We build radiotherapy equipment and sell it directly to hospital departments. They ask for a mobile high-dose-rate brachytherapy afterloader: a machine that sends a radioactive source on a wire into the patient, holds it at planned points and takes it back into its safe.

1. It serves 40 channels. Our connectors have a 4 mm shank under a 5.5 mm shoulder, with a click groove 2.9 mm below it and a 2.9 mm neck from 3.8 to 6.2 mm below the shoulder. No source may leave unless a connector is in place and locked.
2. The iridium-192 capsule is 0.9 x 4.5 mm, on a 0.85 mm cable. Transfer tubes of 1,000 mm and applicators of 400 mm set the reach at 1,400 mm beyond the port. Over the last 400 mm it stops in 1 mm steps, within 1 mm. It travels at 300 mm/s or more.
3. Each path is proved clear before the source enters it. The wire never pushes with more than 10 N.
4. If mains fail or someone presses stop, the source returns unaided within 10 s. Staff can also bring it home by hand.
5. Leakage radiation meets IEC 60601-2-17. With its wheels locked, the machine stays upright when pushed anywhere on its handle with 15% of its weight.
6. One person moves it through the ward: at most 110 kg, 700 mm long, 650 mm wide with every wheel at its worst, and 1,150 mm high. The handle bears a push of 220 N.
7. It parks by foot on a 10 degree slope. The pedal bears 800 N.
8. It runs indoors on 230 V and at most 110 W, to IP20.
9. We need 150 a year. This is a premium product: reliability comes before cost, within reason.
10. Our trade is precision machining and assembly. We cannot cast polyurethane, and only licensed field staff handle live sources.

The designer's answer:

**What the wire and the ward ask for**

The wire must run from the safe to a port and then 1,400 mm on. In this layout the parked source lies about 780 mm from the port, so the stroke is 780 + 1,400 = about 2,180 mm. The longest retraction has to cover that length.

Two loads shape the frame: a push on the handle, and a foot on the pedal. At 104 kg the machine weighs 1,020 N, so the 15% tipping push is 153 N. The 220 N on the handle is a strength case, because the machine tips first.

**Where 33 kg of shielding can live**

| Choice | Options | Result |
|---|---|---|
| Shield | Lead or tungsten alloy | For the same mass in the ray's path, lead needs 33 x (18/11.3)² = 84 kg. The machine would reach about 155 kg. Tungsten wins. |
| Place of the safe | Under the ports or on the deck | Raising it 320 mm lifts the centre of mass by 33/104 x 320 = 102 mm and costs stability on a slope. It stays on the deck. |
| Ports | A row or a circle | At 8.6 mm pitch, 40 ports in a row span about 335 mm. The tower is about 298 mm wide there. A circle of 55 mm radius fits. |
| Wire drive | Friction rollers or a drum | Rollers can slip, and 1 mm in 2,180 is 0.05%. A drum clamps the wire's tail and counts turns. |
| Base | Aluminium or grey iron | The same shape in aluminium has 0.38 of the mass, and the counterweight is lost. Iron wins. |

The tower leans to the rear, with the ports in its sloping top. Two 250 mm wheels stand at the front and two castors on solid iron legs behind. Each leg carries a 3 kg steel weight over its castor. The safe stands as far back as the legs' cross-wall allows.

The safe is two tungsten halves, 144 mm across and 132 mm high. The source parks halfway round a bend of 38 mm radius, so no straight channel leads out. The split lies 8 mm beside the channel, with a stepped tongue. The nearest outer faces are 66 mm from the source.

**Pushing a thin wire without letting it bow**

The drum's radius is 50 mm at the wire's middle, so a turn moves 314 mm. The stroke takes 6.9 turns, and the stops allow 7.75. A sprung flat belt holds the wire in a helical groove. Its 28 N is three times the 9 N at which we limit the push. A tube that swivels after the groove takes the wire off close to the drum.

The guide tube's end sits on a load cell, and the tube's first bend hangs free, so the cell feels the thrust. An encoder wheel rides on the wire. A radius error of 0.1 mm would shift the tip by 2,180 x 0.1/50 = 4.4 mm, so each unit is calibrated.

A second drive, built from the same pieces, sends an inactive tip down the path first, 5 mm further than the source will go. The two wires meet in a Y-piece. Its source leg is straight, so a new wire's tail fed in through a port runs on to the safe.

| Axis | Needs | Has |
|---|---|---|
| Source and check drums | 9 N x 0.05 m = 0.45 N m, plus friction | 1.4 N m at 71 rpm, through a 4:1 belt |
| Selector | 0.3 to 1 N m, estimated | 1 N m rated, 1.6 peak |
| Emergency motor | 0.45 N m, plus friction | 1 N m at 60 rpm |
| Hand crank, 29 mm radius | 0.45/0.029 = 16 N, plus friction | a hand |

With 200-step motors, a full step moves the wire 314/(200 x 4) = 0.39 mm. The drivers divide it by 16. The drum shaft runs in two 6001 bearings and the selector in two 6801.

**Getting the source home with the power gone**

A geared DC motor shares the drum's axis. Its clutch is held open by current, so losing power closes it. Without mains, two 12 V batteries feed the motor. Two relays stand in series, and either one at rest cuts the steppers and starts retraction. The clutch has saw teeth, so the crank can overrun the motor. The crank has a one-way clutch and can only wind inward.

Home is a window in a disc plus a light beam through the tube above the safe. Both must be lit, so a dead lamp reads as "out". At each end of travel a dog on the shaft meets a lug on a travelling nut, flank to flank, and cannot jam.

**Forty ports, one outlet**

A rotor carries a bent tube from the axis to the port circle, and its disc covers the other 39 ports. An O-ring clicks into each connector. A lock ring with keyholes then turns 4 degrees round all the necks. One proximity switch sees the connector over the outlet, and another sees the ring shut. Without both, the source motor gets no steps.

**Standing still on a slope**

The pedal turns a cam that spreads two rods by 4.5 mm each. Steel pads sink 3.5 mm into the tyres' sides. On 10 degrees the slope pulls with 1,020 x sin 10 = 177 N. With a friction of 0.6 that needs about 180 N on each pad, and we expect about 320 N.

**Pieces for 150 a year**

| Pieces | Material | Process and what it asks |
|---|---|---|
| Shell, door | PA6 | Rotomoulded closed, openings routed; 5 mm wall |
| Rear cover | ABS | Thermoformed and trimmed |
| Wheel arches | ABS | Injection moulded; 1 degree draft, one direction of pull |
| Base | Cast iron | Sand cast with 1.5 degree draft; seats machined |
| Spine, head, drive and selector plates | Aluminium 6061-T6 | Milled from 9.53 mm plate |
| Drums, rotor shaft | Aluminium 6061-T6 | Turned, then milled |
| Drum shafts | 16MnCr5 | Turned; case-hardened and ground under the crank's clutch |
| Port plate | Stainless 304 | Milled |
| Handle, guide tubes | Stainless 304 | Bent |
| Pedal | S355 | Laser cut and folded, nickel plated |
| Castor weights | S355 | Milled from bar, painted |
| Lock ring, park flags, dogs | Stainless 304 | Laser cut |
| Hub caps | Acetal | Turned |
| Shell feet, hinge arm and bracket, keeper | PA12 | Printed |

A specialist makes the safe. We also buy wheels, castors, motors, clutches, belts, encoders, the supply, batteries and source wires.

The shell hangs from the head plate. Its feet slide on pins with 4 mm below them for the plastic's growth. Moulded dry, PA6 swells about 0.6% in room air, or 780 x 0.006 = 4.7 mm, so the shell must take up its moisture before it is routed, or the gap must grow.

**Leads, assembly and service**

The drive motors' power and encoder leads climb outside the spine, and the drives' other sensor leads up its middle. No two sockets on a board take the same plug. The rotor's probe lead makes three loose turns round the shaft, which take up its single turn.

1. Axle, pedal and the brake's cam block go on the base, then the safe, already closed on its guide tube.
2. Supply, batteries, spine and rails follow.
3. The source drive, selector and check drive are built on the bench and fitted in that order.
4. Boards, connector panel, arches, brake rods, castors, castor weights and wheels go on.
5. The shell comes in from the front, held high, and is lowered. Handle and rear cover close it.

Licensed staff load the source on site. The crank is behind the front door. Taking out a drive means lifting off the shell, which we accept to keep the skin in few pieces.

**Check against the brief**

| Need | Verdict |
|---|---|
| 40 channels, connector interlock | 40 sockets: met. Both switches are fitted; the interlock is to be tested |
| Reach 1,400 mm | Met: 6.9 of 7.75 turns |
| 1 mm steps, within 1 mm | Steps met; accuracy to be tested after calibration |
| 300 mm/s | Met: 370 mm/s |
| Path proved clear; push under 10 N | Check wire fitted; the 9 N limit is to be tested |
| Home within 10 s | 6.9 turns at 60 rpm = 6.9 s; to be tested under load |
| Return by hand | Crank fitted; its force with friction is to be tested |
| Leakage radiation | To be tested; the specialist must prove the safe |
| Tipping at 15% | Not shown yet: the sums pass by under a tenth in places, on an estimated centre of mass. Without the castor weights the centre of mass would lie an estimated 150 mm behind the axle, and the top of the bend, at 1,023 mm, would take only 14.7%. Their 6 kg, 363 mm behind the axle, bring it to (98 x 150 + 6 x 363)/104 = 162 mm, and 162/1,023 = 15.8%. A tipping test at 15% of 104 kg, 153 N, must confirm it forward, rearward and sideways, as the centre of mass is estimated: rearward, with the castors swung 36 mm forward, the top takes (363 - 36 - 162)/1,023 = 16.1%. Sideways, with a castor swung in and the safe 28 mm off the middle, it takes at least (205 - 36 - 33 x 28/104)/1,023 = 15.7%. If weighing puts the centre of mass less than 154 mm or more than 173 mm behind the axle, the castor weights must change. |
| 110 kg | 104 kg, estimated; to be weighed |
| Size | Met: 627 of 700 long, 582 of 650 wide with castors swung out, 1,023 of 1,150 high |
| Handle, 220 N | Tube met: with the whole push on one leg, 220 N x 72 mm / 798 mm³ = 20 MPa. Pressed straight down at the grip, it sees 220 x 261/798 = 72 MPa; 304 yields at about 205. Its clamped sockets are to be tested |
| 10 degree slope | To be tested; about 1.8 times the pad force needed |
| Pedal, 800 N | Treads met: folded from 4.76 mm steel, the pedal sees 800 x 35.6/189 = 151 MPa with the whole load on a tread's front edge. In 3.04 mm sheet it would be 800 x 36.5/77 = 379 MPa, over the steel's 355. Web and shaft are still to be worked out: a foot on a tread's outer end twists the 14 mm shaft with 800 x 0.108 = 86 N m, across its flats and pin hole, and the heat treatment of its 42CrMo4 must be fixed. |
| 230 V, 110 W | The drives take 24 V x 1.3 A = 31 W; total to be tested with batteries charging |
| IP20 | To be tested |
| Cost | Not costed; the arches' two mould tools are spread over only 150 machines a year |
| 150 a year, our trade | Trade met: machining and assembly here; the safe, iron castings, mouldings and printed pieces ordered outside; no cast polyurethane. The hours that 150 a year take are to be worked out |

No machine goes to a ward until all the tests in the table are passed.

design.py (build123d, millimetres) builds the pieces and their assembly, and ends with product, the parts list, where each made piece names the folder of its shop programs. Its other words: bodies: what moves as one, the first standing still; joins: how the copies of a body hold; joints: a tree, each at 0 in the pose drawn; stops: copies that meet at the end of a range; couples: gears, screws, belts and cables; followers: pushed along until they touch; rolls: how it runs on the floor; springs: their two ends; cables: drawn only; order: each copy with the way it comes from, and how far; show: about six seconds of the product at work; along: threaded on before the wire is fixed; yearly: how many are made in a year; spec: the ratings, loads, sizes and flows of such a product; drives: what moves each axis; tools: tool points with their payload. Part 1 of 5:

FILE: design.py
"""A mobile high-dose-rate afterloader with 40 channels.

x points to the rear, y across, z up; the origin lies on the floor under the main axle."""
import functools
import math

from build123d import *


def sin(degrees):
    return math.sin(math.radians(degrees))


def cos(degrees):
    return math.cos(math.radians(degrees))


def polar(radius, degrees):
    return (radius * cos(degrees), radius * sin(degrees))


UP, DOWN, REAR, FRONT, FAR, NEAR = (0, 0, 1), (0, 0, -1), (1, 0, 0), (-1, 0, 0), (0, 1, 0), (0, -1, 0)
SIDES = (-1, 1)                         # near, far
HANG, STAND = (Align.CENTER, Align.CENTER, Align.MAX), (Align.CENTER, Align.CENTER, Align.MIN)

# ---- Stock, threads and fits
THIN_SHEET, SHEET, THIN_PLATE, PLATE = 1.21, 1.9, 4.76, 9.53
PITCH = {3: 0.5, 4: 0.7, 5: 0.8, 6: 1, 8: 1.25, 10: 1.5, 12: 1.75}
TAP_DRILL = {3: 2.5, 4: 3.3, 5: 4.2, 6: 5, 8: 6.8, 10: 8.5, 12: 10.2}
CLEAR = {3: 3.4, 4: 4.5, 5: 5.5, 6: 6.6, 8: 9}
HEAD_ROOM = {3: 6.5, 4: 8, 5: 10, 6: 11, 8: 15}
CLINCH_HOLES = {3: 4.2, 4: 5.4}
DOWEL = 4                               # ISO 2338 m6: pressed into one piece, sliding in the other
DOWEL_PRESS, DOWEL_IN_IRON, DOWEL_SLIDE = DOWEL - 0.02, DOWEL - 0.01, DOWEL + 0.03
LEAD_IN, FOLD_R, BELT_SET = 0.5, 2, 0.55  # each motor slides so far both ways, to tension its belt
WASHER = (5.3, 15, 1)
POST_D, POST_SEAT = 12.7, (12, 2)       # each pillar stands in a bored socket at both ends
B6001, B6004, B6801 = (12, 28, 8), (20, 42, 12), (12, 21, 5)  # ball bearings: bore, outside, width

# ---- Tower: a side profile, cut to a wedge in plan
WALL, GLUE_LINE = 5, 0.15
SEAM = 1.2                              # gap between two covers
FRONT_LINE = [(-86, 70), (-67, 260), (-40, 420), (3, 580), (66, 740), (162, 900), (252, 1000)]  # x, z on the middle plane
REAR_LINE = [(250, 70), (252, 140), (238, 205), (202, 295), (183, 400), (198, 500), (251, 620), (327, 740), (401, 860), (448, 940)]
CROWN = 3400                            # radius of the front face in plan
HALF_WIDTH, TAPER = 201, 10             # half the width over the axle; each side closes in toward the rear
LEAN = 30                               # of the top face
TOP_MID = (296, 0, 900)                 # middle of the top face, on the selector's axis
FRONT_R, REAR_R, TOP_R = 16, 22, 8
HEM_Z = 103                             # the shell's lower edge
APRON_X, APRON_HALF = -66.5, 141        # the upright panel between the wheels
ARCH_AT, ARCH_R = (30, 124), 140        # the shell's edge round a wheel
ARCH_Z = ARCH_AT[1] + ARCH_R
DOOR_Z = (343, 528)
DOOR_EDGE = ((-33, DOOR_Z[0]), (7, DOOR_Z[1]))  # x, z of its side edges
DOOR_R = 9
BROW = 22                               # white rim between the top face and the rear cover
COVER_LINE = [(262, 190), (207, 275), (170, 350), (160, 430), (171, 510), (214, 620), (279, 740), (340, 836), (385, 905)]  # its seam on the sides
COVER_HALF, COVER_FOOT = 140, 230       # half its width between the heels, and its lower edge
COVER_R = 8                             # its upper corners
COVER_SCREWS_Z = (330, 510, 690)
WINDOW = (150, 120)                      # notch for the connectors, about the lower edge
VENTS, VENT_FIRST, VENT_LAST = 10, (217, 918), (162, 848)
VENT_SIZE, VENT_SLANT = (21, 4), -45

LOCK_Z, LOCK_HEAD = 503, 38
LOCK_HOLE = (19.2, 16.2)                # cam lock, 19 barrel with two flats
LOCK_GRIP, LOCK_CAM = 16, 36
HINGE_AT, HINGE_SWING = (-48, 305), 80  # concealed gooseneck
HINGE_R, HINGE_T, HINGE_HALF = 50, 9, 28
REED, REED_Y, REED_Z = (7, 28, 8), 48, (517, 536)  # door switch: size, and the places of magnet and contact
FOOT, FOOT_PIN = (29, 30, 20), (22, 5)  # blocks glued inside the shell: depth, width, height; place and size of the hole for a pin in the deck
FOOT_GAP = 4                            # the shell hangs from the head plate, and may grow down so far
APRON_FOOT_Y, HEEL_FOOT_X = 85, 196
HEAD = Plane(TOP_MID, x_dir=(cos(LEAN), 0, -sin(LEAN)), z_dir=(sin(LEAN), 0, cos(LEAN)))  # on the top face, x down its slope

# ---- Spine: two plates on the deck
SPINE_IN = 117
SPINE_OUT, SPINE_MID = SPINE_IN + PLATE, SPINE_IN + PLATE / 2
SPINE_SCREWS_X, SPINE_DOWEL_X = (-32, 125, 198), 40
SPINE_FRONT = [(130, 825), (88, 745), (40, 630), (40, 592), (62, 565), (62, 530), (77, 524), (77, 326), (62, 320), (62, 290), (-48, 258)]
SPINE_REAR = [(172, 350), (168, 410), (176, 470), (200, 540), (243, 630), (316, 745), (352, 805)]
SPINE_WINDOWS = [[(-18, 168), (48, 168), (48, 250), (-18, 234)],
                 [(98, 168), (188, 168), (188, 215), (162, 275), (98, 275)],
                 [(104, 352), (142, 352), (142, 470), (154, 505), (104, 505)],
                 [(100, 585), (190, 585), (255, 705), (140, 705)],
                 [(160, 735), (275, 735), (318, 808), (236, 862), (205, 830)]]

# ---- Handle: one bent tube, given by the corners of its near half
HANDLE_D, HANDLE_WALL = 25.4, 2
HANDLE_CORNERS = [(223, 930), (321, 1038), (484, 938)]  # x, z
HANDLE_R = (98, 70)                     # a straight length between the bends
HANDLE_WAY = (Vector(HANDLE_CORNERS[1][0], 0, HANDLE_CORNERS[1][1]) - Vector(HANDLE_CORNERS[0][0], 0, HANDLE_CORNERS[0][1])).normalized()
PLUG_D, PLUG_IN, PLUG_COLLAR, PLUG_OUT = 20, 20, 5, 56  # welded end plugs
GRIP_HALF, GRIP_H, GRIP_AT = 15, 44, 32  # the slit socket of each plug: half its width, its length, its middle under the tube's end
GRIP_EARS, GRIP_PINCH, GRIP_SLIT, GRIP_EARTH = 29, 22, 5, (-9, 14)
GRIP_FLANGE, GRIP_ROOM, GRIP_SCREWS = (16, 46), 22, [(34, -13), (34, 13)]  # the spine begins so far behind the plug

# ---- Base: iron, with solid legs that keep the castors down under a push on the handle
DECK_Z, UNDER_Z, SKIRT_Z, LEG_TOP = 114, 103, 62, 199
BASE_STOCK, UNDER_STOCK, BASE_DRAFT, SKIRT = 3, 2, 1.5, 9
BASE_PARTING = LEG_TOP - 4
BASE_PLAN = [(-57, 154), (207, 154), (230, 134)]  # x, y of one half
DECK_END, TRANSOM_X, TRANSOM_HALF = 216, (219, 234), 134  # the wall from which the legs spring
LEG_PLAN = [(222, 66), (346, 146), (336, 205), (390, 205), (386, 121), (222, 12)]
LEG_KNEE_X = 338
AXLE_SCREW_Y, AXLE_SEAT = 139, 9

# ---- Wheels, their arches and the castors
WHEEL_D, WHEEL_W, WHEEL_Y = 250, 50, 207
AXLE_Z, AXLE_D = WHEEL_D / 2, 25.4
HUB_HALF, AXLE_END = 21, 26             # from the wheel's middle to the outer bearing's face, and to the axle's end
RIM_D, CAP_D, CAP_RISE = 180, 104, 33
CAP_SEAT = (18, 7.5, 4.5)               # radius of its recess; diameter and depth for its screw
ARCH_ROOF, ARCH_WALL, ARCH_DRAFT = 4.5, 3, 1
ARCH_LIP = [(-73, 223), (40, 221), (105, 202), (150, 183), (176, 173)]  # x, y of its outer edge
JAMB_X, JAMB_Y = -56, 170
ARCH_SCREWS = [(-34, 205), (72, 220), (136, 140)]  # x, z
CASTOR_AT = (363, 205)
CASTOR_D, CASTOR_W, CASTOR_TRAIL, CASTOR_H, CASTOR_HEAD = 100, 32, 36, 143, 56
CASTOR_CAP, CASTOR_GUARD, CASTOR_SLOTS = 20, 25, (4, 30, 7, 2.5)  # the axle's cap; the thread guard's seam; its slots: number, radius, size
CASTOR_TURN = (215, 150)                # near, far: where each wheel trails
WEIGHT, WEIGHT_GRIP, WEIGHT_SCREWS = (90, 70, 64), 44, (-18, 18)  # a steel block on each leg, so that a push on the handle doesn't tip the machine forward

# ---- Parking brake: a cam on the pedal's shaft spreads two rods against the tyres
PEDAL_X, PEDAL_Z, PEDAL_TILT, PEDAL_THROW = -92, 73, 25, 38
PEDAL_HALF, PEDAL_WEB, TREAD, TREAD_R = 108, 32, (50, 38), 12
PEDAL_SHAFT, PEDAL_FLATS = 14, 10
BRAKE_X, BRAKE_BLOCK, BRAKE_ROOM = 87, (46, 132, 41), (24, 104)
BRAKE_SCREWS = (35, 118)
CAM_R, CAM_ON, CAM_OFF, CAM_STOP_R = 29, 28, 23.5, 19
CAM_PIN, CAM_PIN_PRESS, CAM_PIN_TOP = 6, 5.98, 13  # ISO 8734, hardened
ROD_D, TAPPET, PAD, PAD_SQUEEZE = 12, (22, 10), (20, 10), 3.5  # a steel pad sinks so far into each tyre's side, with about 320 N
PAD_STUD, PAD_GAP, ROD_THREAD, ROD_HOLE = 20, 7, 16, 60  # each pad is set on its stud and locked by a nut
ROD_FROM, ROD_TO = CAM_ON + TAPPET[1], WHEEL_Y - WHEEL_W / 2 + PAD_SQUEEZE - PAD[1] - PAD_GAP
BRAKE_SPRING = dict(wire=1.2, outer=16, active_coils=4, free_length=30, fitted_length=BRAKE_ROOM[1] / 2 - ROD_FROM)

# ---- Cable drives, behind the door. On a drive's plate the drum's axis is z, and the cable leaves along +y
DRIVE_X, DRIVE_Y, DRIVE_Z = 52, 78, 425
SOURCE = Plane((DRIVE_X, -DRIVE_Y, DRIVE_Z), x_dir=FAR, z_dir=FRONT).location   # feeds down into the safe
CHECK = Plane((DRIVE_X, DRIVE_Y, DRIVE_Z), x_dir=NEAR, z_dir=FRONT).location    # feeds up to the Y-piece
DRIVES = (SOURCE, CHECK)
DRIVE_OUTLINE = [(76, -126), (76, 126), (-68, 126), (-68, 62), (-83, 40), (-83, 8), (-40, -80), (-20, -126)]
DRIVE_LIFT, TUBE_NOTCH = 9, (7, 112)    # a drive slides onto its guide tube, along its dowels
RAIL, RAIL_AT, RAIL_SCREWS, RAIL_DOWEL, RAIL_END_SCREWS = (25.4, 19.05), 117, (0, 66), 33, 13
CABLE_D, CAPSULE = 0.85, (0.9, 4.5)
DRUM_R, DRUM_Z, DRUM_W, GROOVE, GROOVE_PITCH = 50, 17, 18, 0.9, 1.5  # radius at the cable's middle
DRUM_RIM, DRUM_TURNS, LOAD_TURNS = DRUM_R + GROOVE / 2, 8, 7.75  # at the outer stop the drum is empty, and takes a new wire's tail
WIRE_Z = 20                             # in the middle of the turns that the wire leaves from
DRUM_HUB, DRUM_WEB, DRUM_FRONT, KEY, KEY_Z = 26, 4, 34, (4, 10), 28.5
KEYWAY = 7.8                            # DIN 6885, from the axis
TAIL_SCREW_AT, TAIL_ANGLE, TAIL_CHANNEL = polar(41, 50), 90, (1.2, 0.6)  # the tail butts on its channel's end, and the screw's head squeezes it
BEARING_Z, WAVE = (-4, 10), 0.6         # a wave washer takes the end float out
HOUSING_D, HOUSING_FLANGE, HOUSING_TOP, HOUSING_SCREW_R, BEARING_LIP = 36, (58, 4), 21, 23.5, 24
SHAFT_FRONT, SHAFT_REAR, SHAFT_FLAT = 62.5, -68, 1
ROLLER_R, ROLLER_FLANGE, ROLLER_Z, ROLLER_CORE = 11, 11.9, 2, (10, 29)
KEEPER_BELT = (18, 1)                   # flat belt that keeps the cable in its groove: width, thickness
HUG = DRUM_RIM + KEEPER_BELT[1] + ROLLER_R
FIXED_ROLLERS = [polar(HUG, 0), polar(HUG, 60), polar(76, 160)]
METER_Y, METER_R, METER_SCREWS = 84, 10, 18  # the wheel that rides on the cable
METER_AT = (DRUM_R + CABLE_D / 2 + METER_R, METER_Y)
SLIDERS = [(polar(76, -100), -100), ((DRUM_R - CABLE_D / 2 - ROLLER_R, METER_Y), 0)]  # belt tensioner, pinch roller: place, and the way it is pushed
SLIDER, SLIDER_W, SLIDER_PLAY = (-10, 6), 12, (4, 0.3)  # without a wire the pinch stays open
SHOE, SLIDER_SLACK = (-32, 8), 0.3      # a long shoe keeps each slider from cocking
PINCH_SPRING = dict(wire=0.7, outer=8, active_coils=8, free_length=34, fitted_length=20)  # 11 N on the cable
BELT_SPRING = dict(PINCH_SPRING, wire=1.1, outer=8.5, free_length=31.5)  # 28 N in the keeper belt, three times the cable's push
GUIDE_Y, GUIDE, GUIDE_ENDS, GUIDE_BEVEL = 68, (2, 1.2), (-60, 3.7), (-61.5, 13)  # a tube that swivels after the groove: pivot, sizes, ends, edge and angle of its bevel
PIVOT_D, PIVOT_HEAD = 4, (7.5, 5)
NOSE_X, NOSE_Y, NOSE_H, NOSE_SLOT = (48, 61), (35, 72), 27, 8
NOSE_SCREWS = [(57, 42), (57, 58)]
CELL_X, CELL_Y, CELL_H, CELL_SCREWS, CLAMP_SCREWS = (12, 62), 106, 10, (15.5, 22.5), (44.5, 55.5)
CLAMP, CLAMP_BEAK, SOCKET_DEPTH, SOCKET_SPARE = (20, 14, 16), (15.5, 3.6), 8, 1  # its beak reaches in between the two wheels
BELT_PITCH, BELT_W, BELT_TEETH, PULLEY_TEETH = 3, 9, 105, (64, 16)  # HTD 3M, 4 : 1
BELT_CENTRES, MOTOR_ANGLE, PULLEY_Z = 94.7, 112, -16
MOTOR_AT = polar(BELT_CENTRES, MOTOR_ANGLE)
NEMA23 = dict(side=56.4, length=41, holes=47.14, pilot=38.1, shaft=6.35)
NEMA17 = dict(side=42.3, length=40, holes=31, pilot=22, shaft=5)
PULLEY_HUB, PINION_HUB = (24, -8, 4), (15, -9, 3)  # diameter, z, set screw
FLAG_R, FLAG_FACE, FLAG_WINDOW = 37.5, -27, (-8, 4)  # a disc on the drum's shaft, whose window opens 8 degrees (7 mm of wire) before park
DOG_T, DOG_HUB, DOG_R, DOG_HALF, DOG_GAP = 6.35, 11, 18, 12, 0.6  # at each end of the travel a dog meets a lug of the nut, flank to flank
NUT_LUG, NUT_LUG_HALF = 1.5, 10
NUT_Z, NUT_T, NUT_TRAVEL = FLAG_FACE - THIN_SHEET - DOG_T - DOG_GAP, 7, LOAD_TURNS * PITCH[10]  # it travels on the shaft's M10
THREAD_Z = (-33, NUT_Z - NUT_T - NUT_TRAVEL - DOG_GAP)  # timed to the shaft's flats
STOP_R, STOP_ANGLE, STOP_NECK, STOP_END = 44, 38, 8, -55
STOP_AT = polar(STOP_R, STOP_ANGLE)
FORK_T, FORK_SCREWS, FORK_R, FORK_ANGLE = 7, [(13, -9.5), (13, 9.5)], 38, STOP_ANGLE - 90  # slotted light barriers
SENSOR_X, SENSOR_BAR, SENSOR_END, SENSOR_SCREWS = 41.3, (15.88, 25.4), -49.5, [(52, -7), (52, 7)]  # the block that carries two of them
PARK_BEAM = (31, (SENSOR_BAR[1] + FORK_T) / 2, -28.6)
TAIL_POSTS, TAIL_Z, TAIL_PILOT = [(46, 0), (-30, -35)], -85.5, 13  # one bore centres the emergency motor and its clutch
WORM_SCREWS, CLUTCH_EARS, ARMATURE_HUB = [(x, y) for x in (-15, 15) for y in (-35, 13)], 25, (19, 24)
CRANK_D, CRANK_T, CRANK_R, CRANK_LIP, ROLLER_CLUTCH = 70, 8, 29, 1.5, (12, 18, 26)  # one-way clutch HFL1226, whose two needle bearings carry the crank
CRANK_HUB, CRANK_FACE = 30, 17.5        # the disc stands back on its hub, so that the knob clears the door
CRANK_Z, CRANK_H = DRUM_FRONT + 0.3, CRANK_LIP + ROLLER_CLUTCH[2]

# ---- Channel selector, under the top face
# A connector has a shank of 4 under a shoulder of 5.5. Below the shoulder: a groove at 2.9, a neck of 2.9 from 3.8 to 6.2, and a head to 10.1
PORTS, PORT_R, PORT, PORT_SEAT = 40, 55, 4, (5.5, 4)
DETENT, DETENT_GROOVE = (113, 2), (55.8, 58.6, 2.1)  # an O-ring that clicks into the groove of each connector
PORT_PLATE, PORT_HOLE, PORT_SCREW_R = (148, 7.94), 157, 68
PORT_TOP = PORT_PLATE[1] - WALL
PORT_DOWELS = [polar(PORT_SCREW_R, a) for a in (20, 200)]
BEZEL_D, BEZEL_H, BEZEL_SCREWS = 176, 6, [polar(83, a) for a in (30, 150, 210, 330)]
LOCK_RING, LOCK_TURN, RING_PLAY = (47, 63), 4, 0.3
LOCK_STUD_R, LOCK_ANGLE, LOCK_TAB = 69, 318, 12  # outside the circle of tubes
LOCK_STUD_AT = polar(LOCK_STUD_R, LOCK_ANGLE)
TAB_SKEW, TAB_GAP = 8, 0.4              # shut, the tab's flank lies parallel to its probe's face
LEAD_DROP, LEAD_NOTCH = 13, 17          # behind that probe: where its lead runs down, and the end of its notch in the head plate
PROBE, PROBE_SCREWS, PROBE_GAP = (26, 8, 4), (10, 20), 0.6  # flat proximity switches
HEAD_OUTLINE = [(-82, 95), (-58, 106), (-58, 129), (70, 129), (88, 108)]  # one half
HEAD_SCREWS_X, HEAD_DOWEL_X, HEAD_BORE = (-40, 50), 5, 120
HEAD_UNDER = -WALL - PLATE
STOP_BUTTON_AT, BUTTON_HOLE = (50, 92), 22.3
PILLARS = [polar(74, a) for a in (55, 125, 235, 305)]
SELECTOR_Z, SELECTOR_TURN = -135, -34   # its plate, and the turn of its belt drive
SELECTOR = HEAD.location * Location((0, 0, SELECTOR_Z), (0, 0, SELECTOR_TURN))
SELECTOR_MOTOR_AT = polar(BELT_CENTRES, MOTOR_ANGLE + SELECTOR_TURN)
ROTOR_D, ROTOR_END, DISC_D, DISC_Z, DISC_SCREWS = 28, -164, 118, (-17.95, -11.6), 21
ROTOR_BENDS, ROTOR_BEND_R, FUNNEL = (-108, -42), 65, (6, 10)
ROTOR_HOLLOW, FUNNEL_CONE, FUNNEL_SEAT = 38, 2.5, 4
ROTOR_SLOT, ROTOR_SLOT_Z, ROTOR_SLOT_FLOOR = (84, 4.2), -88, 1.7
FLAG_Z, FLAG_DEPTH, HOME_AT = -127, 9, (46, 0)
INLET_Z, INLET_POSTS = -177.53, [(-43, -6), (12, -44)]
INLET_PILOT, INLET_DOWELS = 8, [(2, -10), (2, 10)]
WIPE_Z, WIPE_PAD, WIPE_GAP, WIPE_SET = 7, (4.3, 5), 0.6, 2  # two felt pads, and the thread left to set them
Y_TOP, Y_LENGTH, Y_MEET, Y_WIDTH = INLET_Z - THIN_PLATE - FORK_T, 35, 9, 29
Y_ANGLES, Y_SOCKETS = (0, 20), (18, 15)  # source, check: a tail that is fed in from a port runs straight on, to the safe
TUBE_D, BORE_D, SOCKET_D = 2.5, 1.5, 2.55  # guide tubes
FERRULE, FERRULE_SEAT = (4.98, 10), 5.03  # brazed on their ends, under the set screws
Y_LEGS = [HEAD.location * Location((0, 0, Y_TOP - Y_MEET), (angle, 0, 0)) for angle in Y_ANGLES]  # each runs down its -z

# ---- Safe: the source parks half way round a bend, in the middle of the tungsten
CABLE_X, CABLE_Y = DRIVE_X - WIRE_Z, DRIVE_Y - DRUM_R
SAFE_D, SAFE_HALF, SAFE_CHAMFER, SAFE_BEND_R = 144, 66, 24, 38  # half its length, and half its height over two flats
SAFE_AT = Vector(143, -CABLE_Y, DECK_Z + SAFE_HALF)  # as far back as the transom lets it
SAFE_ASIDE = SAFE_BEND_R * (1 - cos(45))  # from the source to the channel's two legs
SAFE_SPLIT, SAFE_TONGUE = 8, 12         # the split lies so far beside the channel, and a tongue reaches across
SAFE_TIES, SAFE_SCREWS, SAFE_DOWELS, SAFE_EYES = [(-22, 28), (32, -8), (-10, -34)], (34, 60), [(-20, -12), (20, -12)], 68
SAFE_CORNER = SAFE_AT + Vector(SAFE_ASIDE, 0, -SAFE_ASIDE)
SIGHT_D = 0.8                           # a light barrier looks through the tube where it leaves the safe
TUBE_START = Pos(DRUM_R, CELL_Y + CLAMP[1] / 2 - SOCKET_DEPTH + SOCKET_SPARE, WIRE_Z)
# Its first bend hangs free, so that the load cell takes the wire's thrust
SOURCE_TUBE = [(SOURCE * TUBE_START).position, Vector(CABLE_X, -CABLE_Y, SAFE_CORNER.Z), SAFE_CORNER, Vector(SAFE_CORNER.X, -CABLE_Y, 560),
               (Y_LEGS[0] * Pos(0, 0, -70)).position, (Y_LEGS[0] * Pos(0, 0, -Y_SOCKETS[0])).position]
CHECK_TUBE = [(CHECK * TUBE_START).position, Vector(CABLE_X, CABLE_Y, 574), (Y_LEGS[1] * Pos(0, 0, -75)).position,
              (Y_LEGS[1] * Pos(0, 0, -Y_SOCKETS[1])).position]
ROTOR_TUBE = [Vector(0, 0, ROTOR_END + FUNNEL_SEAT), Vector(0, 0, ROTOR_BENDS[0]), Vector(-PORT_R, 0, ROTOR_BENDS[1]), Vector(-PORT_R, 0, DISC_Z[1])]
CHECK_PARK = 40                         # its tip waits so far short of the Y
REACH, TREATED, CHECK_BEYOND, TRANSIT = 1400, 400, 5, 370  # past the port; the last stretch of it; mm a second

# ---- Electrics
TRAY = Plane((92, 0, 715), x_dir=FAR, z_dir=(cos(25), 0, -sin(25))).location
TRAY_H, TRAY_FLANGE, TRAY_SCREWS = 200, 24, (75, 15)
BOARD, BOARD_HOLES, BOARD_T, STANDOFF = (100, 86), (92, 78), 1.6, 8
BOARDS = {"Control board": (-55, -48), "Driver board": (55, -48), "Safety board": (55, 48)}
PLUGS = {"Control board": {"source": (-26, -35), "check": (0, -35), "console": (26, -35), "selector": (-24, 35), "detector": (0, 35), "safety": (24, 35), "drivers": (42, 0)},
         "Driver board": {"control": (-42, 0), "source": (-20, -35), "check": (4, -35), "selector": (28, -35), "power": (4, 35)},
         "Safety board": {"control": (-42, 14), "emergency": (-28, -35), "clutch": (-10, -35), "drives": (7, -35), "supply": (42, -24), "battery": (42, -9),
                          "stop": (-10, 36), "door": (3, 36), "console": (19, 36), "barriers": (-27, 36)}}  # no two sockets take the same plug, but for the ends of one lead
PLUG_H = 6
DETECTOR_AT, DETECTOR_SCREWS = (-60, 55), 80
PANEL = Plane((203, 0, 255), x_dir=FAR, z_dir=(cos(22), 0, sin(22))).location
PANEL_H, PANEL_SCREWS, PANEL_SKIRT = 84, 28, 18  # its skirt reaches down to the transom
INLET_X, INLET_CUT, INLET_SCREWS, GLAND_AT, EARTH_AT = 45, (47.5, 27.5), 40, (-42, 0), (-4, 20)  # IEC 60320 C14 with switch and fuse
SUPPLY, SUPPLY_AT, SUPPLY_SCREWS = (30, 129, 97), (-32, 0), 90
CLAMP_BAR = (28, 18)                    # width, flange
BATTERY, BATTERY_AT, BATTERY_GAP = (90, 70, 101), (120, 79.5), 5.4
DECK_EARTH, HEAD_EARTH, LUG, LUG_T = (50, 16), (-68, 82), (14, 4.2), 1.6
CLIP_D, CLIP_WALL, CLIP_REACH = 8.2, 1.2, 11  # cable clamps
SPINE_CLIPS, RAIL_CLIP = [(116, 562), (126, 524), (172, 540)], 19  # their screws


# ---------------------------------------------------------------- features and places

def at(x=0, y=0, z=0, way=UP):
    """A place whose z points along way."""
    return Plane((x, y, z), x_dir=FAR if abs(Vector(way).X) > 0.5 else REAR, z_dir=way).location


def bore(diameter, depth):
    """A hole that runs down from each of the current locations."""
    Cylinder(diameter / 2, depth, align=HANG, mode=Mode.SUBTRACT)


def tapped(size, depth):
    """A blind thread, with room under it for the tap."""
    bore(size, depth)
    bore(TAP_DRILL[size], depth + 2.5 * PITCH[size])


def seat(diameter, depth):
    """A bore that something is fitted into, with its lead-in."""
    bore(diameter, depth)
    Cone(diameter / 2, diameter / 2 + LEAD_IN, LEAD_IN, align=HANG, mode=Mode.SUBTRACT)


def countersink(diameter):
    Cone(0, diameter / 2, diameter / 2, align=HANG, mode=Mode.SUBTRACT)


def ferrule_seat(depth):
    """Reamed; the drill's point leads the wire on into the bore."""
    radius = FERRULE_SEAT / 2 - 0.1
    bore(FERRULE_SEAT, depth)
    with Locations((0, 0, -depth)):
        Cone(0.3, radius, 0.6 * (radius - 0.3), align=HANG, mode=Mode.SUBTRACT)


def half_section(*corners):
    """The half section of a round piece from corners (radius, z); a third number chamfers that corner."""
    points = []
    for before, (r, z, *size), after in zip(corners[-1:] + corners, corners, corners[1:] + corners[:1]):
        here = Vector(r, z)
        points += [here + (Vector(*other[:2]) - here).normalized() * size[0] for other in (before, after)] if size else [here]
    with BuildSketch(Plane.XZ) as section:
        Polygon(*points, align=None)
    return section.sketch


def sector(inner, outer, start, end):
    """A part of a ring, between two angles."""
    with BuildSketch() as part:
        Circle(outer)
        Circle(inner, mode=Mode.SUBTRACT)
        Polygon((0, 0), polar(2 * outer, start), polar(2 * outer, end), align=None, mode=Mode.INTERSECT)
    return part.sketch


def d_hole(diameter):
    """Laser-cut for a shaft with a flat at +x."""
    with BuildSketch() as hole:
        Circle(diameter / 2 + 0.12)
        with Locations((diameter / 2 - SHAFT_FLAT + 0.12, 0)):
            Rectangle(diameter, diameter, align=(Align.MIN, Align.CENTER), mode=Mode.SUBTRACT)
    return hole.sketch


def both_halves(half):
    """A closed outline from its half with positive y."""
    return half + [(x, -y) for x, y in reversed(half)]


def grid(width, height):
    return [(x * width / 2, y * height / 2) for x in SIDES for y in SIDES]


def block(x, y, z):
    """A box between two values on each axis."""
    return Solid.make_box(x[1] - x[0], y[1] - y[0], z[1] - z[0], Plane((x[0], y[0], z[0])))


def bent_tube(corners, radii, outside, inside=0):
    with BuildPart() as tube:
        with BuildLine() as path:
            FilletPolyline(*corners, radius=radii)
        with BuildSketch(Plane(corners[0], z_dir=corners[1] - corners[0])):
            Circle(outside / 2)
            if inside:
                Circle(inside / 2, mode=Mode.SUBTRACT)
        sweep(path=path.line)
    return tube.part


def belt(wheels, thickness, width):
    """An endless belt on wheels (centre, radius), met anticlockwise; a negative radius lies on the belt's back."""
    def loop(grow):
        circles = [(Vector(*centre), radius + grow - (thickness if radius < 0 else 0)) for centre, radius in wheels]
        runs = []
        for (a, ra), (b, rb) in zip(circles, circles[1:] + circles[:1]):
            lean = math.degrees(math.asin(max(-1, min(1, (ra - rb) / (b - a).length))))
            out = (b - a).normalized().rotate(Axis.Z, lean - 90)
            runs.append((a + out * ra, b + out * rb, out.rotate(Axis.Z, 90)))
        with BuildSketch() as inside:
            with BuildLine():
                for (start, end, way), (onward, _, _) in zip(runs, runs[1:] + runs[:1]):
                    if (end - start).length > 0.01:
                        Line(start, end)
                    TangentArc(end if (end - start).length > 0.01 else start, onward, tangent=way)
            make_face()
        return inside.sketch
    outer, inner = loop(thickness), loop(0)
    with BuildPart() as band:
        extrude(outer, amount=width / 2, both=True)
        extrude(inner, amount=width, both=True, mode=Mode.SUBTRACT)
    return band.part


# ---------------------------------------------------------------- skin

def side_y(x, inset=0):
    """Half the tower's width at x."""
    return HALF_WIDTH - x * sin(TAPER) / cos(TAPER) - inset / cos(TAPER)


def parallel(line, inset, count=24):
    """Points (x, z) that run beside the curve through line, inset toward the rear."""
    curve = Edge.make_spline([Vector(x, 0, z) for x, z in line])
    spots = [(curve.position_at(k / (count - 1)), curve.tangent_at(k / (count - 1))) for k in range(count)]
    return [(p.X + inset * t.Z, p.Z - inset * t.X) for p, t in spots]


def behind(line, inset=0):
    """All that lies behind a curve of the side view."""
    points = parallel(line, inset)
    with BuildPart() as room:
        with BuildSketch(Plane.XZ):
            with BuildLine():
                Spline(*points)
                Polyline(points[-1], (700, points[-1][1]), (700, points[0][1]), points[0])
            make_face()
        extrude(amount=260, both=True)
    return room.part


def crowned(x, z):
    """A level section behind the front face."""
    sag = CROWN - math.sqrt(CROWN ** 2 - 250 ** 2)
    with BuildSketch(Plane.XY.offset(z)) as section:
        with BuildLine():
            ThreePointArc((x + sag, -250), (x, 0), (x + sag, 250))
            Polyline((x + sag, 250), (600, 250), (600, -250), (x + sag, -250))
        make_face()
    return section.sketch


def above_top(depth):
    """All that lies over a plane so far under the top face."""
    return HEAD.location * block((-400, 400), (-300, 300), (-depth, 300))


@functools.cache
def tower(inset=0):
    """The tower as one closed body; with an inset, the room inside a wall of that thickness."""
    floor_z = HEM_Z - 20 + inset
    sections = [crowned(x, z) for x, z in parallel(FRONT_LINE, inset)]
    rear, top = behind(REAR_LINE, -inset), above_top(inset)
    apron = extrude(crowned(APRON_X + inset, 0), amount=1000)
    with BuildPart() as body:
        loft(sections)
        with BuildSketch(Plane.XY.offset(floor_z)):
            Polygon((-150, -side_y(-150, inset)), (550, -side_y(550, inset)), (550, side_y(550, inset)), (-150, side_y(-150, inset)), align=None)
        extrude(amount=1000, mode=Mode.INTERSECT)
        add([rear, top], mode=Mode.SUBTRACT)
        corners = body.edges().filter_by(lambda e: e.length > 600).sort_by(Axis.X)
        fillet(corners[:2], FRONT_R - inset)
        fillet(corners[2:], REAR_R - inset)
        fillet(body.faces().filter_by(HEAD).sort_by(Axis.Z)[-1].edges(), TOP_R - inset)
        add(apron, mode=Mode.INTERSECT)
    return body.part


def door_room(grow):
    """The doorway, seen from the side."""
    with BuildPart() as room:
        with BuildSketch(Plane.XZ) as outline:
            Polygon((-150, DOOR_Z[0]), *DOOR_EDGE, (-150, DOOR_Z[1]), align=None)
            fillet(outline.vertices().sort_by(Axis.X)[2:], DOOR_R)
            offset(amount=grow)
        extrude(amount=260, both=True)
    return room.part


def cover_room(grow):
    """The opening for the rear cover: its wings seen from the side, and the gap between the heels."""
    seam = parallel(COVER_LINE, -grow)
    brow = [(p.X, p.Z) for p in (HEAD.from_local_coords((x, 0, grow - BROW)) for x in (-100, 400))]
    with BuildPart() as room:
        with BuildSketch(Plane.XZ) as wings:
            with BuildLine():
                Spline(*seam)
                Polyline(seam[-1], (600, seam[-1][1]), (600, seam[0][1]), seam[0])
            make_face()
            Polygon(*brow, (700, 1100), (brow[0][0], 1100), align=None, mode=Mode.SUBTRACT)
            fillet(wings.vertices().sort_by(Axis.Y)[-1], COVER_R + grow)
        extrude(amount=260, both=True)
        add(block((150, 700), (-COVER_HALF - grow, COVER_HALF + grow), (0, 400)))
    return room.part


def arch_outline(inset=0, y=0):
    """The shell's edge round a wheel, seen from the side."""
    (x, z), radius = ARCH_AT, ARCH_R - inset
    with BuildSketch(Plane.XZ.offset(-y)) as outline:
        with BuildLine():
            Polyline((x, z + radius), (-150, z + radius), (-150, 0), (x + radius, 0), (x + radius, z))
            RadiusArc((x + radius, z), (x, z + radius), -radius)
        make_face()
    return outline.sketch


def on_line(line, z, outward, y=0):
    """The place at height z on the front or rear face; its z points out of the tower, its x up the face."""
    curve = Edge.make_spline([Vector(x, y, height) for x, height in line])
    point = curve.intersect(Plane.XY.offset(z))[0]
    up = curve.tangent_at(Vector(point))
    return Plane(Vector(point), x_dir=up, z_dir=Vector(up.Z, 0, -up.X) * outward).location


def behind_front(z, y, depth):
    """A place so deep under the crowned front face; its z points into the tower."""
    middle = on_line(FRONT_LINE, z, -1) * at(0, 0, -depth, DOWN)
    centre = Pos(middle.position.X + CROWN, 0, 0)
    return centre * Rot(0, 0, -math.degrees(y / CROWN)) * centre.inverse() * middle


def lock_place():
    return on_line(FRONT_LINE, LOCK_Z, -1)


def cover_screws():
    return [on_line(REAR_LINE, z, 1, side * SPINE_MID) for side in SIDES for z in COVER_SCREWS_Z]


def handle_end(side):
    """Where the tube ends; z runs up its leg, x toward the middle of the tower."""
    x, z = HANDLE_CORNERS[0]
    return Plane((x, side * SPINE_OUT, z), x_dir=(0, -side, 0), z_dir=HANDLE_WAY).location


def handle_socket(side):
    """The middle of a plug's socket; x points into the tower, y to the rear."""
    return handle_end(side) * Location((0, 0, -GRIP_AT), (180 * (side < 0), 0, 0))


def feet():
    """Where the blocks hang over the deck; x points away from the wall that each is glued to."""
    swing, z = math.degrees(math.asin(APRON_FOOT_Y / CROWN)), DECK_Z + FOOT_GAP
    apron = [Location((APRON_X + WALL + CROWN * (1 - cos(swing)), side * APRON_FOOT_Y, z), (0, 0, -side * swing)) for side in SIDES]
    return apron + [Location((HEEL_FOOT_X, side * side_y(HEEL_FOOT_X, WALL), z), (0, 0, -side * (90 + TAPER))) for side in SIDES]


def vent_places():
    (x0, z0), (x1, z1) = VENT_FIRST, VENT_LAST
    return [(x0 + (x1 - x0) * k / (VENTS - 1), z0 + (z1 - z0) * k / (VENTS - 1)) for k in range(VENTS)]


def make_shell():
    outside, inside, openings = tower(), tower(WALL), [door_room(0), cover_room(0)]
    arches = [arch_outline(y=side * APRON_HALF) for side in SIDES]
    with BuildPart() as shell:
        add(outside)
        add(inside, mode=Mode.SUBTRACT)
        split(bisect_by=Plane.XY.offset(HEM_Z))
        add(openings, mode=Mode.SUBTRACT)
        for side, arch in zip(SIDES, arches):
            extrude(arch, amount=100, dir=(0, side, 0), mode=Mode.SUBTRACT)
        with BuildSketch(Plane.XZ):
            with Locations(*vent_places()):
                SlotOverall(*VENT_SIZE, rotation=VENT_SLANT)
        extrude(amount=260, both=True, mode=Mode.SUBTRACT)
        with Locations(HEAD.offset(1)):  # port plate, bezel screws and stop button
            bore(PORT_HOLE, WALL + 2)
            with Locations(*BEZEL_SCREWS):
                bore(CLEAR[4], WALL + 2)
            with Locations(STOP_BUTTON_AT):
                bore(BUTTON_HOLE, WALL + 2)
        with Locations(*[handle_end(side) * Pos(0, 0, 20) for side in SIDES]):
            bore(HANDLE_D + SEAM, 22)
    return shell.part


def make_door():
    outside, inside, room = tower(), tower(WALL - GLUE_LINE), door_room(-SEAM)
    with BuildPart() as door:
        add(outside)
        add(room, mode=Mode.INTERSECT)
        add(inside, mode=Mode.SUBTRACT)
        with BuildSketch(lock_place()) as hole:
            Circle(LOCK_HOLE[0] / 2)
            Rectangle(30, LOCK_HOLE[1], mode=Mode.INTERSECT)
            fillet(hole.vertices(), 2)
        extrude(amount=10, both=True, mode=Mode.SUBTRACT)
    return door.part


def make_rear_cover():
    outside, inside, room = tower(), tower(WALL), cover_room(-SEAM)
    with BuildPart() as cover:
        add(outside)
        add(room, mode=Mode.INTERSECT)
        add(inside, mode=Mode.SUBTRACT)
        split(bisect_by=Plane.XY.offset(COVER_FOOT))
        with BuildSketch(Plane.YZ.offset(150)):
            with Locations((0, COVER_FOOT)):
                RectangleRounded(*WINDOW, 8)
        extrude(amount=150, mode=Mode.SUBTRACT)
        with Locations(*[place * Pos(0, 0, 2) for place in cover_screws()]):
            bore(CLEAR[5], WALL + 4)
    return cover.part


def arch_plan():
    """A wheel arch seen from above, for the near side."""
    back = ARCH_AT[0] + ARCH_R + 6
    corners = [(back, SPINE_OUT), (JAMB_X, SPINE_OUT), (JAMB_X - 0.3, APRON_HALF + SEAM), (ARCH_LIP[0][0] + 1.5, APRON_HALF + SEAM), *ARCH_LIP]
    with BuildSketch(Plane.XY.offset(DECK_Z - 10)) as plan:
        Polygon(*[(x, -y) for x, y in corners], align=None)
        for (x, y), radius in zip(ARCH_LIP[:4], (24, 200, 200, 100)):
            fillet(plan.vertices().sort_by_distance((x, -y, 0))[0], radius)
    return plan.sketch


def arch_body(inset):
    """The roof's outside, or with an inset its inside; both open toward the wheel by the draft."""
    depth = ARCH_LIP[0][1] + 10 - SPINE_OUT
    mouth = arch_outline(SEAM + inset, -SPINE_OUT - depth)
    return extrude(mouth, amount=depth - (ARCH_WALL if inset else 0), dir=FAR, taper=ARCH_DRAFT)


def make_near_arch():
    outside, inside, middle, plan = arch_body(0), arch_body(ARCH_ROOF), arch_body(ARCH_ROOF / 2), arch_plan()
    slope = (JAMB_Y - SPINE_OUT) * sin(ARCH_DRAFT)
    with BuildPart() as jamb:
        with BuildSketch():
            Polygon((JAMB_X, -SPINE_OUT - ARCH_WALL), (JAMB_X + slope, -JAMB_Y), (JAMB_X + ARCH_ROOF - slope, -JAMB_Y), (JAMB_X + ARCH_ROOF, -SPINE_OUT - ARCH_WALL), align=None)
        extrude(amount=ARCH_Z)
        add(middle, mode=Mode.INTERSECT)
    with BuildPart() as arch:
        add(outside)
        add(inside, mode=Mode.SUBTRACT)
        extrude(plan, amount=200, mode=Mode.INTERSECT)
        add(jamb.part)
        split(bisect_by=Plane((0, -SPINE_OUT, DECK_Z + 0.3), z_dir=(0, sin(ARCH_DRAFT), cos(ARCH_DRAFT))))
        with BuildSketch(Plane.XZ.offset(SPINE_OUT)):
            with Locations((0, DECK_Z)):
                SlotCenterToCenter(2 * (AXLE_Z + 6 - DECK_Z), AXLE_D + 5, rotation=90)
            with Locations(*ARCH_SCREWS):
                Circle(CLEAR[5] / 2)
        extrude(amount=ARCH_WALL, mode=Mode.SUBTRACT)
    return arch.part


def make_far_arch():
    return mirror(make_near_arch(), Plane.XZ)


def handle_corners():
    near = [Vector(x, -SPINE_OUT, z) for x, z in HANDLE_CORNERS]
    return near + [Vector(p.X, -p.Y, p.Z) for p in reversed(near)]


def make_handle():
    return bent_tube(handle_corners(), (*HANDLE_R, *reversed(HANDLE_R)), HANDLE_D, HANDLE_D - 2 * HANDLE_WALL)


def make_handle_plug():
    """Welded into the tube."""
    spigot, collar, shank = HANDLE_D / 2 - HANDLE_WALL - 0.05, HANDLE_D / 2 - 0.2, PLUG_D / 2 - 0.03
    section = half_section((0, PLUG_IN), (spigot, PLUG_IN, 1), (spigot, 0), (collar, 0), (collar, -PLUG_COLLAR), (shank, -PLUG_COLLAR), (shank, -PLUG_OUT, 1.5), (0, -PLUG_OUT))
    with BuildPart() as plug:
        revolve(section, Axis.Z)
    return plug.part


def handle_socket_blank():
    thickness, reach = GRIP_FLANGE
    with BuildPart() as grip:
        with BuildSketch() as outline:
            Polygon((-thickness, -GRIP_HALF), (GRIP_EARS, -GRIP_HALF), (GRIP_EARS, GRIP_HALF), (0, GRIP_HALF), (0, reach), (-thickness, reach), align=None)
            fillet(outline.vertices().sort_by_distance((0, GRIP_HALF, 0))[0], 6.8)
            fillet(outline.vertices().sort_by_distance((-thickness, -GRIP_HALF, 0))[0], 10)
        extrude(amount=GRIP_H / 2, both=True)
        with Locations((0, 0, GRIP_H / 2)):
            seat(PLUG_D + 0.03, GRIP_H)
    return grip.part


def make_handle_socket():
    """Its flange is screwed to the spine on the bench; one screw, reached straight from the rear opening, draws the slit shut."""
    blank = handle_socket_blank()
    with BuildPart() as grip:
        add(blank)
        with Locations(at(0, 0, -GRIP_H / 2, DOWN)):
            countersink(PLUG_D + 0.03 + 2 * LEAD_IN)
        add(block((0, GRIP_EARS), (-GRIP_SLIT / 2, GRIP_SLIT / 2), (-GRIP_H, GRIP_H)), mode=Mode.SUBTRACT)
        with Locations(at(GRIP_PINCH, GRIP_HALF, 0, FAR)):
            bore(CLEAR[8], GRIP_HALF)
            bore(8, 2 * GRIP_HALF)
        with Locations(*[at(0, y, z, REAR) for y, z in GRIP_SCREWS]):
            bore(8, GRIP_FLANGE[0])
        with Locations(at(GRIP_EARS, *GRIP_EARTH, REAR)):
            tapped(4, 10)
    return grip.part


def hinge_frame(turn=0):
    """Seen from the near side, about the door's hinge; x points to the rear."""
    return Plane((HINGE_AT[0], 0, HINGE_AT[1]), x_dir=(cos(turn), 0, sin(turn)), z_dir=NEAR)


def make_hinge_arm():
    """A gooseneck, glued to the door."""
    room = tower(WALL)
    with BuildPart() as arm:
        with BuildSketch(hinge_frame()):
            Circle(HINGE_R + HINGE_T / 2)
            Circle(HINGE_R - HINGE_T / 2, mode=Mode.SUBTRACT)
            Polygon((-20, 0), (70, 0), (70, 70), (-20, 70), align=None, mode=Mode.INTERSECT)
            with Locations((HINGE_R / 2, 0)):
                SlotCenterToCenter(HINGE_R, HINGE_T)
            Circle(DOWEL / 2 + 0.12, mode=Mode.SUBTRACT)
        extrude(amount=HINGE_HALF, both=True)
        with BuildSketch(hinge_frame(HINGE_SWING)):
            Polygon((HINGE_R - 6, -1), (HINGE_R + 40, -1), (HINGE_R + 40, 15), (HINGE_R - 6, 15), align=None)
        extrude(amount=2 * HINGE_HALF, both=True)
        add(room, mode=Mode.INTERSECT)
    return arm.part


def make_hinge_bracket():
    """Glued under the doorway; its back stops the open door."""
    room = tower(WALL)
    with BuildPart() as bracket:
        with BuildSketch(hinge_frame(HINGE_SWING)):
            Polygon((-30, 15), (-30, HINGE_T / 2 - 1), (-5, -7), (5, -7), (30, HINGE_T / 2 - 1), (30, 15), align=None)
            Circle(DOWEL / 2 + 0.06, mode=Mode.SUBTRACT)
        extrude(amount=HINGE_HALF + 12, both=True)
        with BuildSketch(hinge_frame(HINGE_SWING)):
            Polygon((-31, -8), (31, -8), (31, HINGE_T / 2), (8, HINGE_T / 2), (6, HINGE_T / 2 + 0.6), (-31, HINGE_T / 2 + 0.6), align=None)
        extrude(amount=HINGE_HALF + 0.4, both=True, mode=Mode.SUBTRACT)
        add(room, mode=Mode.INTERSECT)
    return bracket.part


def make_keeper():
    """Glued over the doorway: the door shuts against its tongue, and the lock's cam turns behind it."""
    room = tower(WALL)
    with BuildPart() as keeper:
        with BuildSketch(lock_place() * Rot(0, 90, 0)):
            Polygon((0, -26), (LOCK_GRIP - 3, -26), (LOCK_GRIP, -14), (LOCK_GRIP, 14), (LOCK_GRIP - 3, 26), (0, 26), align=None)
        extrude(amount=50)
        split(bisect_by=Plane(lock_place() * Rot(0, 90, 0)).offset(19))
        add(room, mode=Mode.INTERSECT)
    return keeper.part


def make_shell_foot():
    depth, width, height = FOOT
    with BuildPart() as foot:
        with BuildSketch() as plan:
            Polygon((0, -width / 2), (depth, -7), (depth, 7), (0, width / 2), align=None)
            fillet(plan.vertices().group_by(Axis.X)[-1], 5)
        extrude(amount=height)
        with Locations(at(FOOT_PIN[0], 0, 0, DOWN)):
            bore(FOOT_PIN[1], height)
            countersink(2 * FOOT_PIN[1])
    return foot.part


# ---------------------------------------------------------------- base, wheels and brake

def deck_screws():
    """Size, and places on the deck, of the screws that come up through it."""
    return {6: [(x, side * SPINE_MID) for side in SIDES for x in SPINE_SCREWS_X],
            8: [(SAFE_AT.X + x, SAFE_AT.Y + y) for x, y in grid(*SAFE_SCREWS)],
            3: [(SUPPLY_AT[0], SUPPLY_AT[1] + side * SUPPLY_SCREWS / 2) for side in SIDES]}


def deck_dowels():
    return [(SPINE_DOWEL_X, side * SPINE_MID) for side in SIDES] + [(SAFE_AT.X + x, SAFE_AT.Y - z) for x, z in SAFE_DOWELS]


def foot_pins():
    return [tuple((foot * Pos(FOOT_PIN[0], 0, 0)).position)[:2] for foot in feet()]


def leg():
    """The far leg as cast: it rises from the transom, and turns outward at its knee."""
    with BuildSketch(Plane.XY.offset(BASE_PARTING)) as plan:
        with BuildLine():
            Polyline(*LEG_PLAN[3:], *LEG_PLAN[:3])
            TangentArc(LEG_PLAN[2], LEG_PLAN[3], tangent=Vector(*LEG_PLAN[2]) - Vector(*LEG_PLAN[1]))
        make_face()
        fillet(plan.vertices().sort_by_distance((*LEG_PLAN[1], 0))[0], 14)
        fillet(plan.vertices().sort_by_distance((*LEG_PLAN[4], 0))[0], 45)
    with BuildPart() as casting:
        extrude(plan.sketch, amount=BASE_PARTING - SKIRT_Z, dir=DOWN, taper=BASE_DRAFT)
        with BuildSketch(Plane.XZ) as under:
            Polygon((TRANSOM_X[1], SKIRT_Z), (LEG_KNEE_X, CASTOR_H - BASE_STOCK), (450, CASTOR_H - BASE_STOCK), (450, 0), (TRANSOM_X[1], 0), align=None)
            fillet(under.vertices().sort_by_distance((LEG_KNEE_X, CASTOR_H, 0))[0], 25)
        extrude(amount=260, both=True, mode=Mode.SUBTRACT)
    return casting.part

@functools.cache
def base_casting():
    far_leg, top = leg(), DECK_Z + BASE_STOCK
    with BuildPart() as hollow:
        with BuildSketch(Plane.XY.offset(SKIRT_Z)):
            with Locations(((BASE_PLAN[0][0] + SKIRT + DECK_END) / 2, 0)):
                RectangleRounded(DECK_END - BASE_PLAN[0][0] - SKIRT, 2 * (BASE_PLAN[0][1] - SKIRT), 22)
        extrude(amount=UNDER_Z - UNDER_STOCK - SKIRT_Z, taper=2)
        fillet(hollow.edges().group_by(Axis.Z)[-1], 3)
    with BuildPart() as casting:
        with BuildSketch(Plane.XY.offset(top)) as plan:
            Polygon(*both_halves(BASE_PLAN), align=None)
            fillet(plan.vertices(), 8)
        extrude(amount=SKIRT_Z - top, taper=BASE_DRAFT)
        with BuildSketch(Plane.XY.offset(BASE_PARTING)) as transom:
            with Locations((sum(TRANSOM_X) / 2, 0)):
                RectangleRounded(TRANSOM_X[1] - TRANSOM_X[0], 2 * TRANSOM_HALF, 6)
        extrude(transom.sketch, amount=BASE_PARTING - SKIRT_Z - 6, dir=DOWN, taper=BASE_DRAFT)
        add([far_leg, far_leg.mirror(Plane.XZ)])
        extrude(casting.faces().sort_by(Axis.Z)[-1], amount=LEG_TOP - BASE_PARTING)
        fillet(casting.edges().group_by(Axis.Z)[-1], LEG_TOP - BASE_PARTING - 0.05)
        add(hollow.part, mode=Mode.SUBTRACT)
        with BuildSketch(Plane.XY.offset(UNDER_Z)):  # bosses for the axle's screws
            with Locations(*[(0, side * AXLE_SCREW_Y) for side in SIDES]):
                Circle(12)
        extrude(amount=-12, taper=5)
        with BuildSketch(Plane.XY.offset(top)):  # the lug that carries the pedal's shaft
            with Locations((BASE_PLAN[0][0] + 9, 0)):
                RectangleRounded(23, 36, 5)
        extrude(amount=SKIRT_Z - top, taper=BASE_DRAFT)
    return casting.part


def make_base():
    casting = base_casting()
    with BuildPart() as base:
        add(casting)
        add(block((-100, DECK_END), (-200, 200), (DECK_Z, DECK_Z + 10)), mode=Mode.SUBTRACT)
        with Locations(*[at(CASTOR_AT[0], side * CASTOR_AT[1], CASTOR_H, DOWN) for side in SIDES]):
            Cylinder(CASTOR_HEAD / 2 + 4, 10, align=STAND, mode=Mode.SUBTRACT)
            tapped(12, 24)
        with Locations(*[(CASTOR_AT[0], side * CASTOR_AT[1] + y, LEG_TOP) for side in SIDES for y in WEIGHT_SCREWS]):
            tapped(8, 18)
        with BuildSketch(Plane.XY.offset(UNDER_Z)):
            with Locations((BRAKE_X, 0)):
                RectangleRounded(BRAKE_BLOCK[0] + 8, BRAKE_BLOCK[1] + 8, 10)
        extrude(amount=-5, mode=Mode.SUBTRACT)
        for size, places in deck_screws().items():
            with Locations(*[(x, y, DECK_Z) for x, y in places]):
                bore(CLEAR[size], 20)
            with Locations(*[(x, y, UNDER_Z) for x, y in places]):
                bore(HEAD_ROOM[size], 5)
        with Locations((0, 0, DECK_Z)):
            with Locations(*deck_dowels(), *foot_pins()):
                bore(DOWEL_IN_IRON, 20)
            with Locations(*[(0, side * AXLE_SCREW_Y) for side in SIDES]):
                bore(8, 30)
            with Locations(BATTERY_AT, *[(BRAKE_X + x, y) for x, y in grid(*BRAKE_SCREWS)]):
                bore(5, 20)
            with Locations(DECK_EARTH):
                bore(4, 20)
        with Locations(at(BASE_PLAN[0][0] - 5, 0, PEDAL_Z, FRONT)):
            bore(PEDAL_SHAFT, 30)
        with Locations(*[at(BRAKE_X, side * (BASE_PLAN[0][1] + 2), PEDAL_Z, (0, side, 0)) for side in SIDES]):
            bore(ROD_D + 0.1, 20)
    return base.part


def make_axle():
    """Along z; its long flat, at -y, lies on the deck."""
    journal, inner, end, clip = B6004[0] / 2, WHEEL_Y - HUB_HALF, WHEEL_Y + AXLE_END, WHEEL_Y + HUB_HALF
    half = [(0, end), (journal, end, 1), (journal, clip + 1.3), (journal - 0.5, clip + 1.3), (journal - 0.5, clip), (journal, clip),
            (journal, inner), (AXLE_D / 2, inner, LEAD_IN)]  # groove for a circlip DIN 471 20 x 1.2
    section = half_section(*half, *[(r, -z, *rest) for r, z, *rest in reversed(half)])
    with BuildPart() as axle:
        revolve(section, Axis.Z)
        reach = BASE_PLAN[0][1] + 4
        add(block((-20, 20), (-20, DECK_Z - AXLE_Z), (-reach, reach)), mode=Mode.SUBTRACT)
        with Locations(*[at(0, AXLE_D / 2, side * AXLE_SCREW_Y, FAR) for side in SIDES]):
            bore(CLEAR[8], AXLE_D)
            bore(HEAD_ROOM[8], AXLE_D / 2 - AXLE_SEAT)
        with Locations(at(0, 0, end), at(0, 0, -end, DOWN)):
            tapped(4, 10)
    return axle.part


def make_wheel():
    """The dished centre of a bought wheel, with seats for two 6004 bearings."""
    rim, seat_r, step = RIM_D / 2, B6004[1] / 2, HUB_HALF - B6004[2]
    face = [(seat_r - 3, step), (seat_r, step), (seat_r, HUB_HALF), (CAP_D / 2 + 2, HUB_HALF), (CAP_D / 2 + 7, 15), (rim - 14, 15), (rim - 5, 24), (rim, 24)]
    with BuildPart() as wheel:
        with BuildSketch(Plane.XZ) as section:
            Polygon(*face, *[(r, -z) for r, z in reversed(face)], align=None)
            fillet(section.vertices().filter_by(lambda v: CAP_D / 2 < v.X < rim - 1), 5)
        revolve(axis=Axis.Z)
    return wheel.part


def tyre(inner, outer, width, shoulder):
    with BuildPart() as ring:
        with BuildSketch(Plane.XZ) as section:
            with Locations(((inner + outer) / 2, 0)):
                Rectangle(outer - inner, width)
            fillet(section.vertices().group_by(Axis.X)[-1], shoulder)
            fillet(section.vertices().group_by(Axis.X)[0], 1)
        revolve(axis=Axis.Z)
    return ring.part


def make_tyre():
    return tyre(RIM_D / 2, WHEEL_D / 2, WHEEL_W, 23)


def make_hub_cap():
    """Stands still on the axle's end; z = 0 is the wheel's middle."""
    back, radius = HUB_HALF + 2, CAP_D / 2
    with BuildPart() as cap:
        with BuildSketch(Plane.XZ):
            with BuildLine():
                Polyline((radius, back + 3.5), (radius, back), (CAP_SEAT[0], back), (CAP_SEAT[0], AXLE_END), (0, AXLE_END), (0, CAP_RISE))
                TangentArc((0, CAP_RISE), (radius, back + 3.5), tangent=(1, 0))
            make_face()
        revolve(axis=Axis.Z)
        with Locations((0, 0, CAP_RISE)):
            bore(CLEAR[4], 10)
            bore(*CAP_SEAT[1:])
    return cap.part


def make_castor_weight():
    """Stands on a leg, over the castor."""
    length, width, height = WEIGHT
    with BuildPart() as weight:
        with BuildSketch():
            RectangleRounded(length, width, 15)
        extrude(amount=height)
        for end in (0, -1):
            chamfer(weight.edges().group_by(Axis.Z)[end], 2)
        with Locations(*[(0, y, height) for y in WEIGHT_SCREWS]):
            bore(CLEAR[8], height)
            bore(HEAD_ROOM[8], height - WEIGHT_GRIP)
    return weight.part


def make_castor_stem():
    """z = 0 is the floor."""
    section = half_section((0, CASTOR_H + 20), (6, CASTOR_H + 20, 1), (6, CASTOR_H), (CASTOR_HEAD / 2, CASTOR_H, 1), (CASTOR_HEAD / 2, CASTOR_H - 9),
                           (10, CASTOR_H - 9), (10, CASTOR_H - 22), (14, CASTOR_H - 22), (14, CASTOR_H - 26), (0, CASTOR_H - 26))
    with BuildPart() as stem:
        revolve(section, Axis.Z)
    return stem.part


def make_castor_fork():
    """The wheel trails toward +x."""
    radius, top, hub = CASTOR_HEAD / 2, CASTOR_H - 9.05, CASTOR_D / 2
    race = half_section((0, top), (10.05, top), (10.05, CASTOR_H - 21.95), (14.05, CASTOR_H - 21.95), (14.05, CASTOR_H - 26.05), (0, CASTOR_H - 26.05))
    with BuildPart() as fork:
        with BuildSketch(Plane.XY.offset(20)):
            Circle(radius)
            Polygon((0, -radius), (60, -22), (60, 22), (0, radius), align=None)
        extrude(amount=top - 20)
        with BuildSketch(Plane.XZ) as side:
            Polygon((-radius - 1, top), (-radius - 1, 100), (CASTOR_TRAIL + 2, hub - 21), (CASTOR_TRAIL + 23, hub + 1), (0, 112), (0, top), align=None)
            fillet(side.vertices().sort_by_distance((-radius, 100, 0))[0], 35)
            fillet(side.vertices().filter_by(lambda v: v.Y < hub + 2), 7)
        extrude(amount=40, both=True, mode=Mode.INTERSECT)
        with Locations((0, 0, top)):
            Cylinder(radius, top - 96, align=HANG)
        with Locations(at(CASTOR_TRAIL, 0, hub, FAR)):
            Cylinder(hub + 5, CASTOR_W + 2, mode=Mode.SUBTRACT)
            Cylinder(5, 46)
        with Locations(*[at(CASTOR_TRAIL, side * (CASTOR_W / 2 + 0.05), hub, (0, side, 0)) for side in SIDES]):
            Cylinder(CASTOR_CAP / 2 + 2, 8, align=STAND)
            with Locations((0, 0, 8)):
                Cone(CASTOR_CAP / 2, CASTOR_CAP / 2 - 2, 2, align=STAND)
        revolve(race, Axis.Z, mode=Mode.SUBTRACT)
    return fork.part


def make_castor_wheel():
    count, radius, *size = CASTOR_SLOTS
    half = [(5.05, CASTOR_W / 2), (12, CASTOR_W / 2), (CASTOR_GUARD, 14), (CASTOR_GUARD, 12.5), (34, 12.5), (35, 14), (CASTOR_D / 2 - 10, 14)]
    section = half_section(*half, *[(r, -z) for r, z in reversed(half)])
    with BuildPart() as wheel:
        revolve(section, Axis.Z)
        with BuildSketch(*[Plane.XY.offset(side * 12.5) for side in SIDES]):
            with PolarLocations(radius, count, 45):
                SlotOverall(*size, rotation=90)
        extrude(amount=1.5, both=True, mode=Mode.SUBTRACT)
    return wheel.part


def make_castor_tyre():
    return tyre(CASTOR_D / 2 - 10, CASTOR_D / 2, CASTOR_W - 4, 8.5)


def shaft_hole():
    """For the pedal shaft's two flats."""
    with BuildSketch() as hole:
        Circle(PEDAL_SHAFT / 2 + 0.12)
        Rectangle(2 * PEDAL_SHAFT, PEDAL_FLATS + 0.24, mode=Mode.INTERSECT)
    return hole.sketch
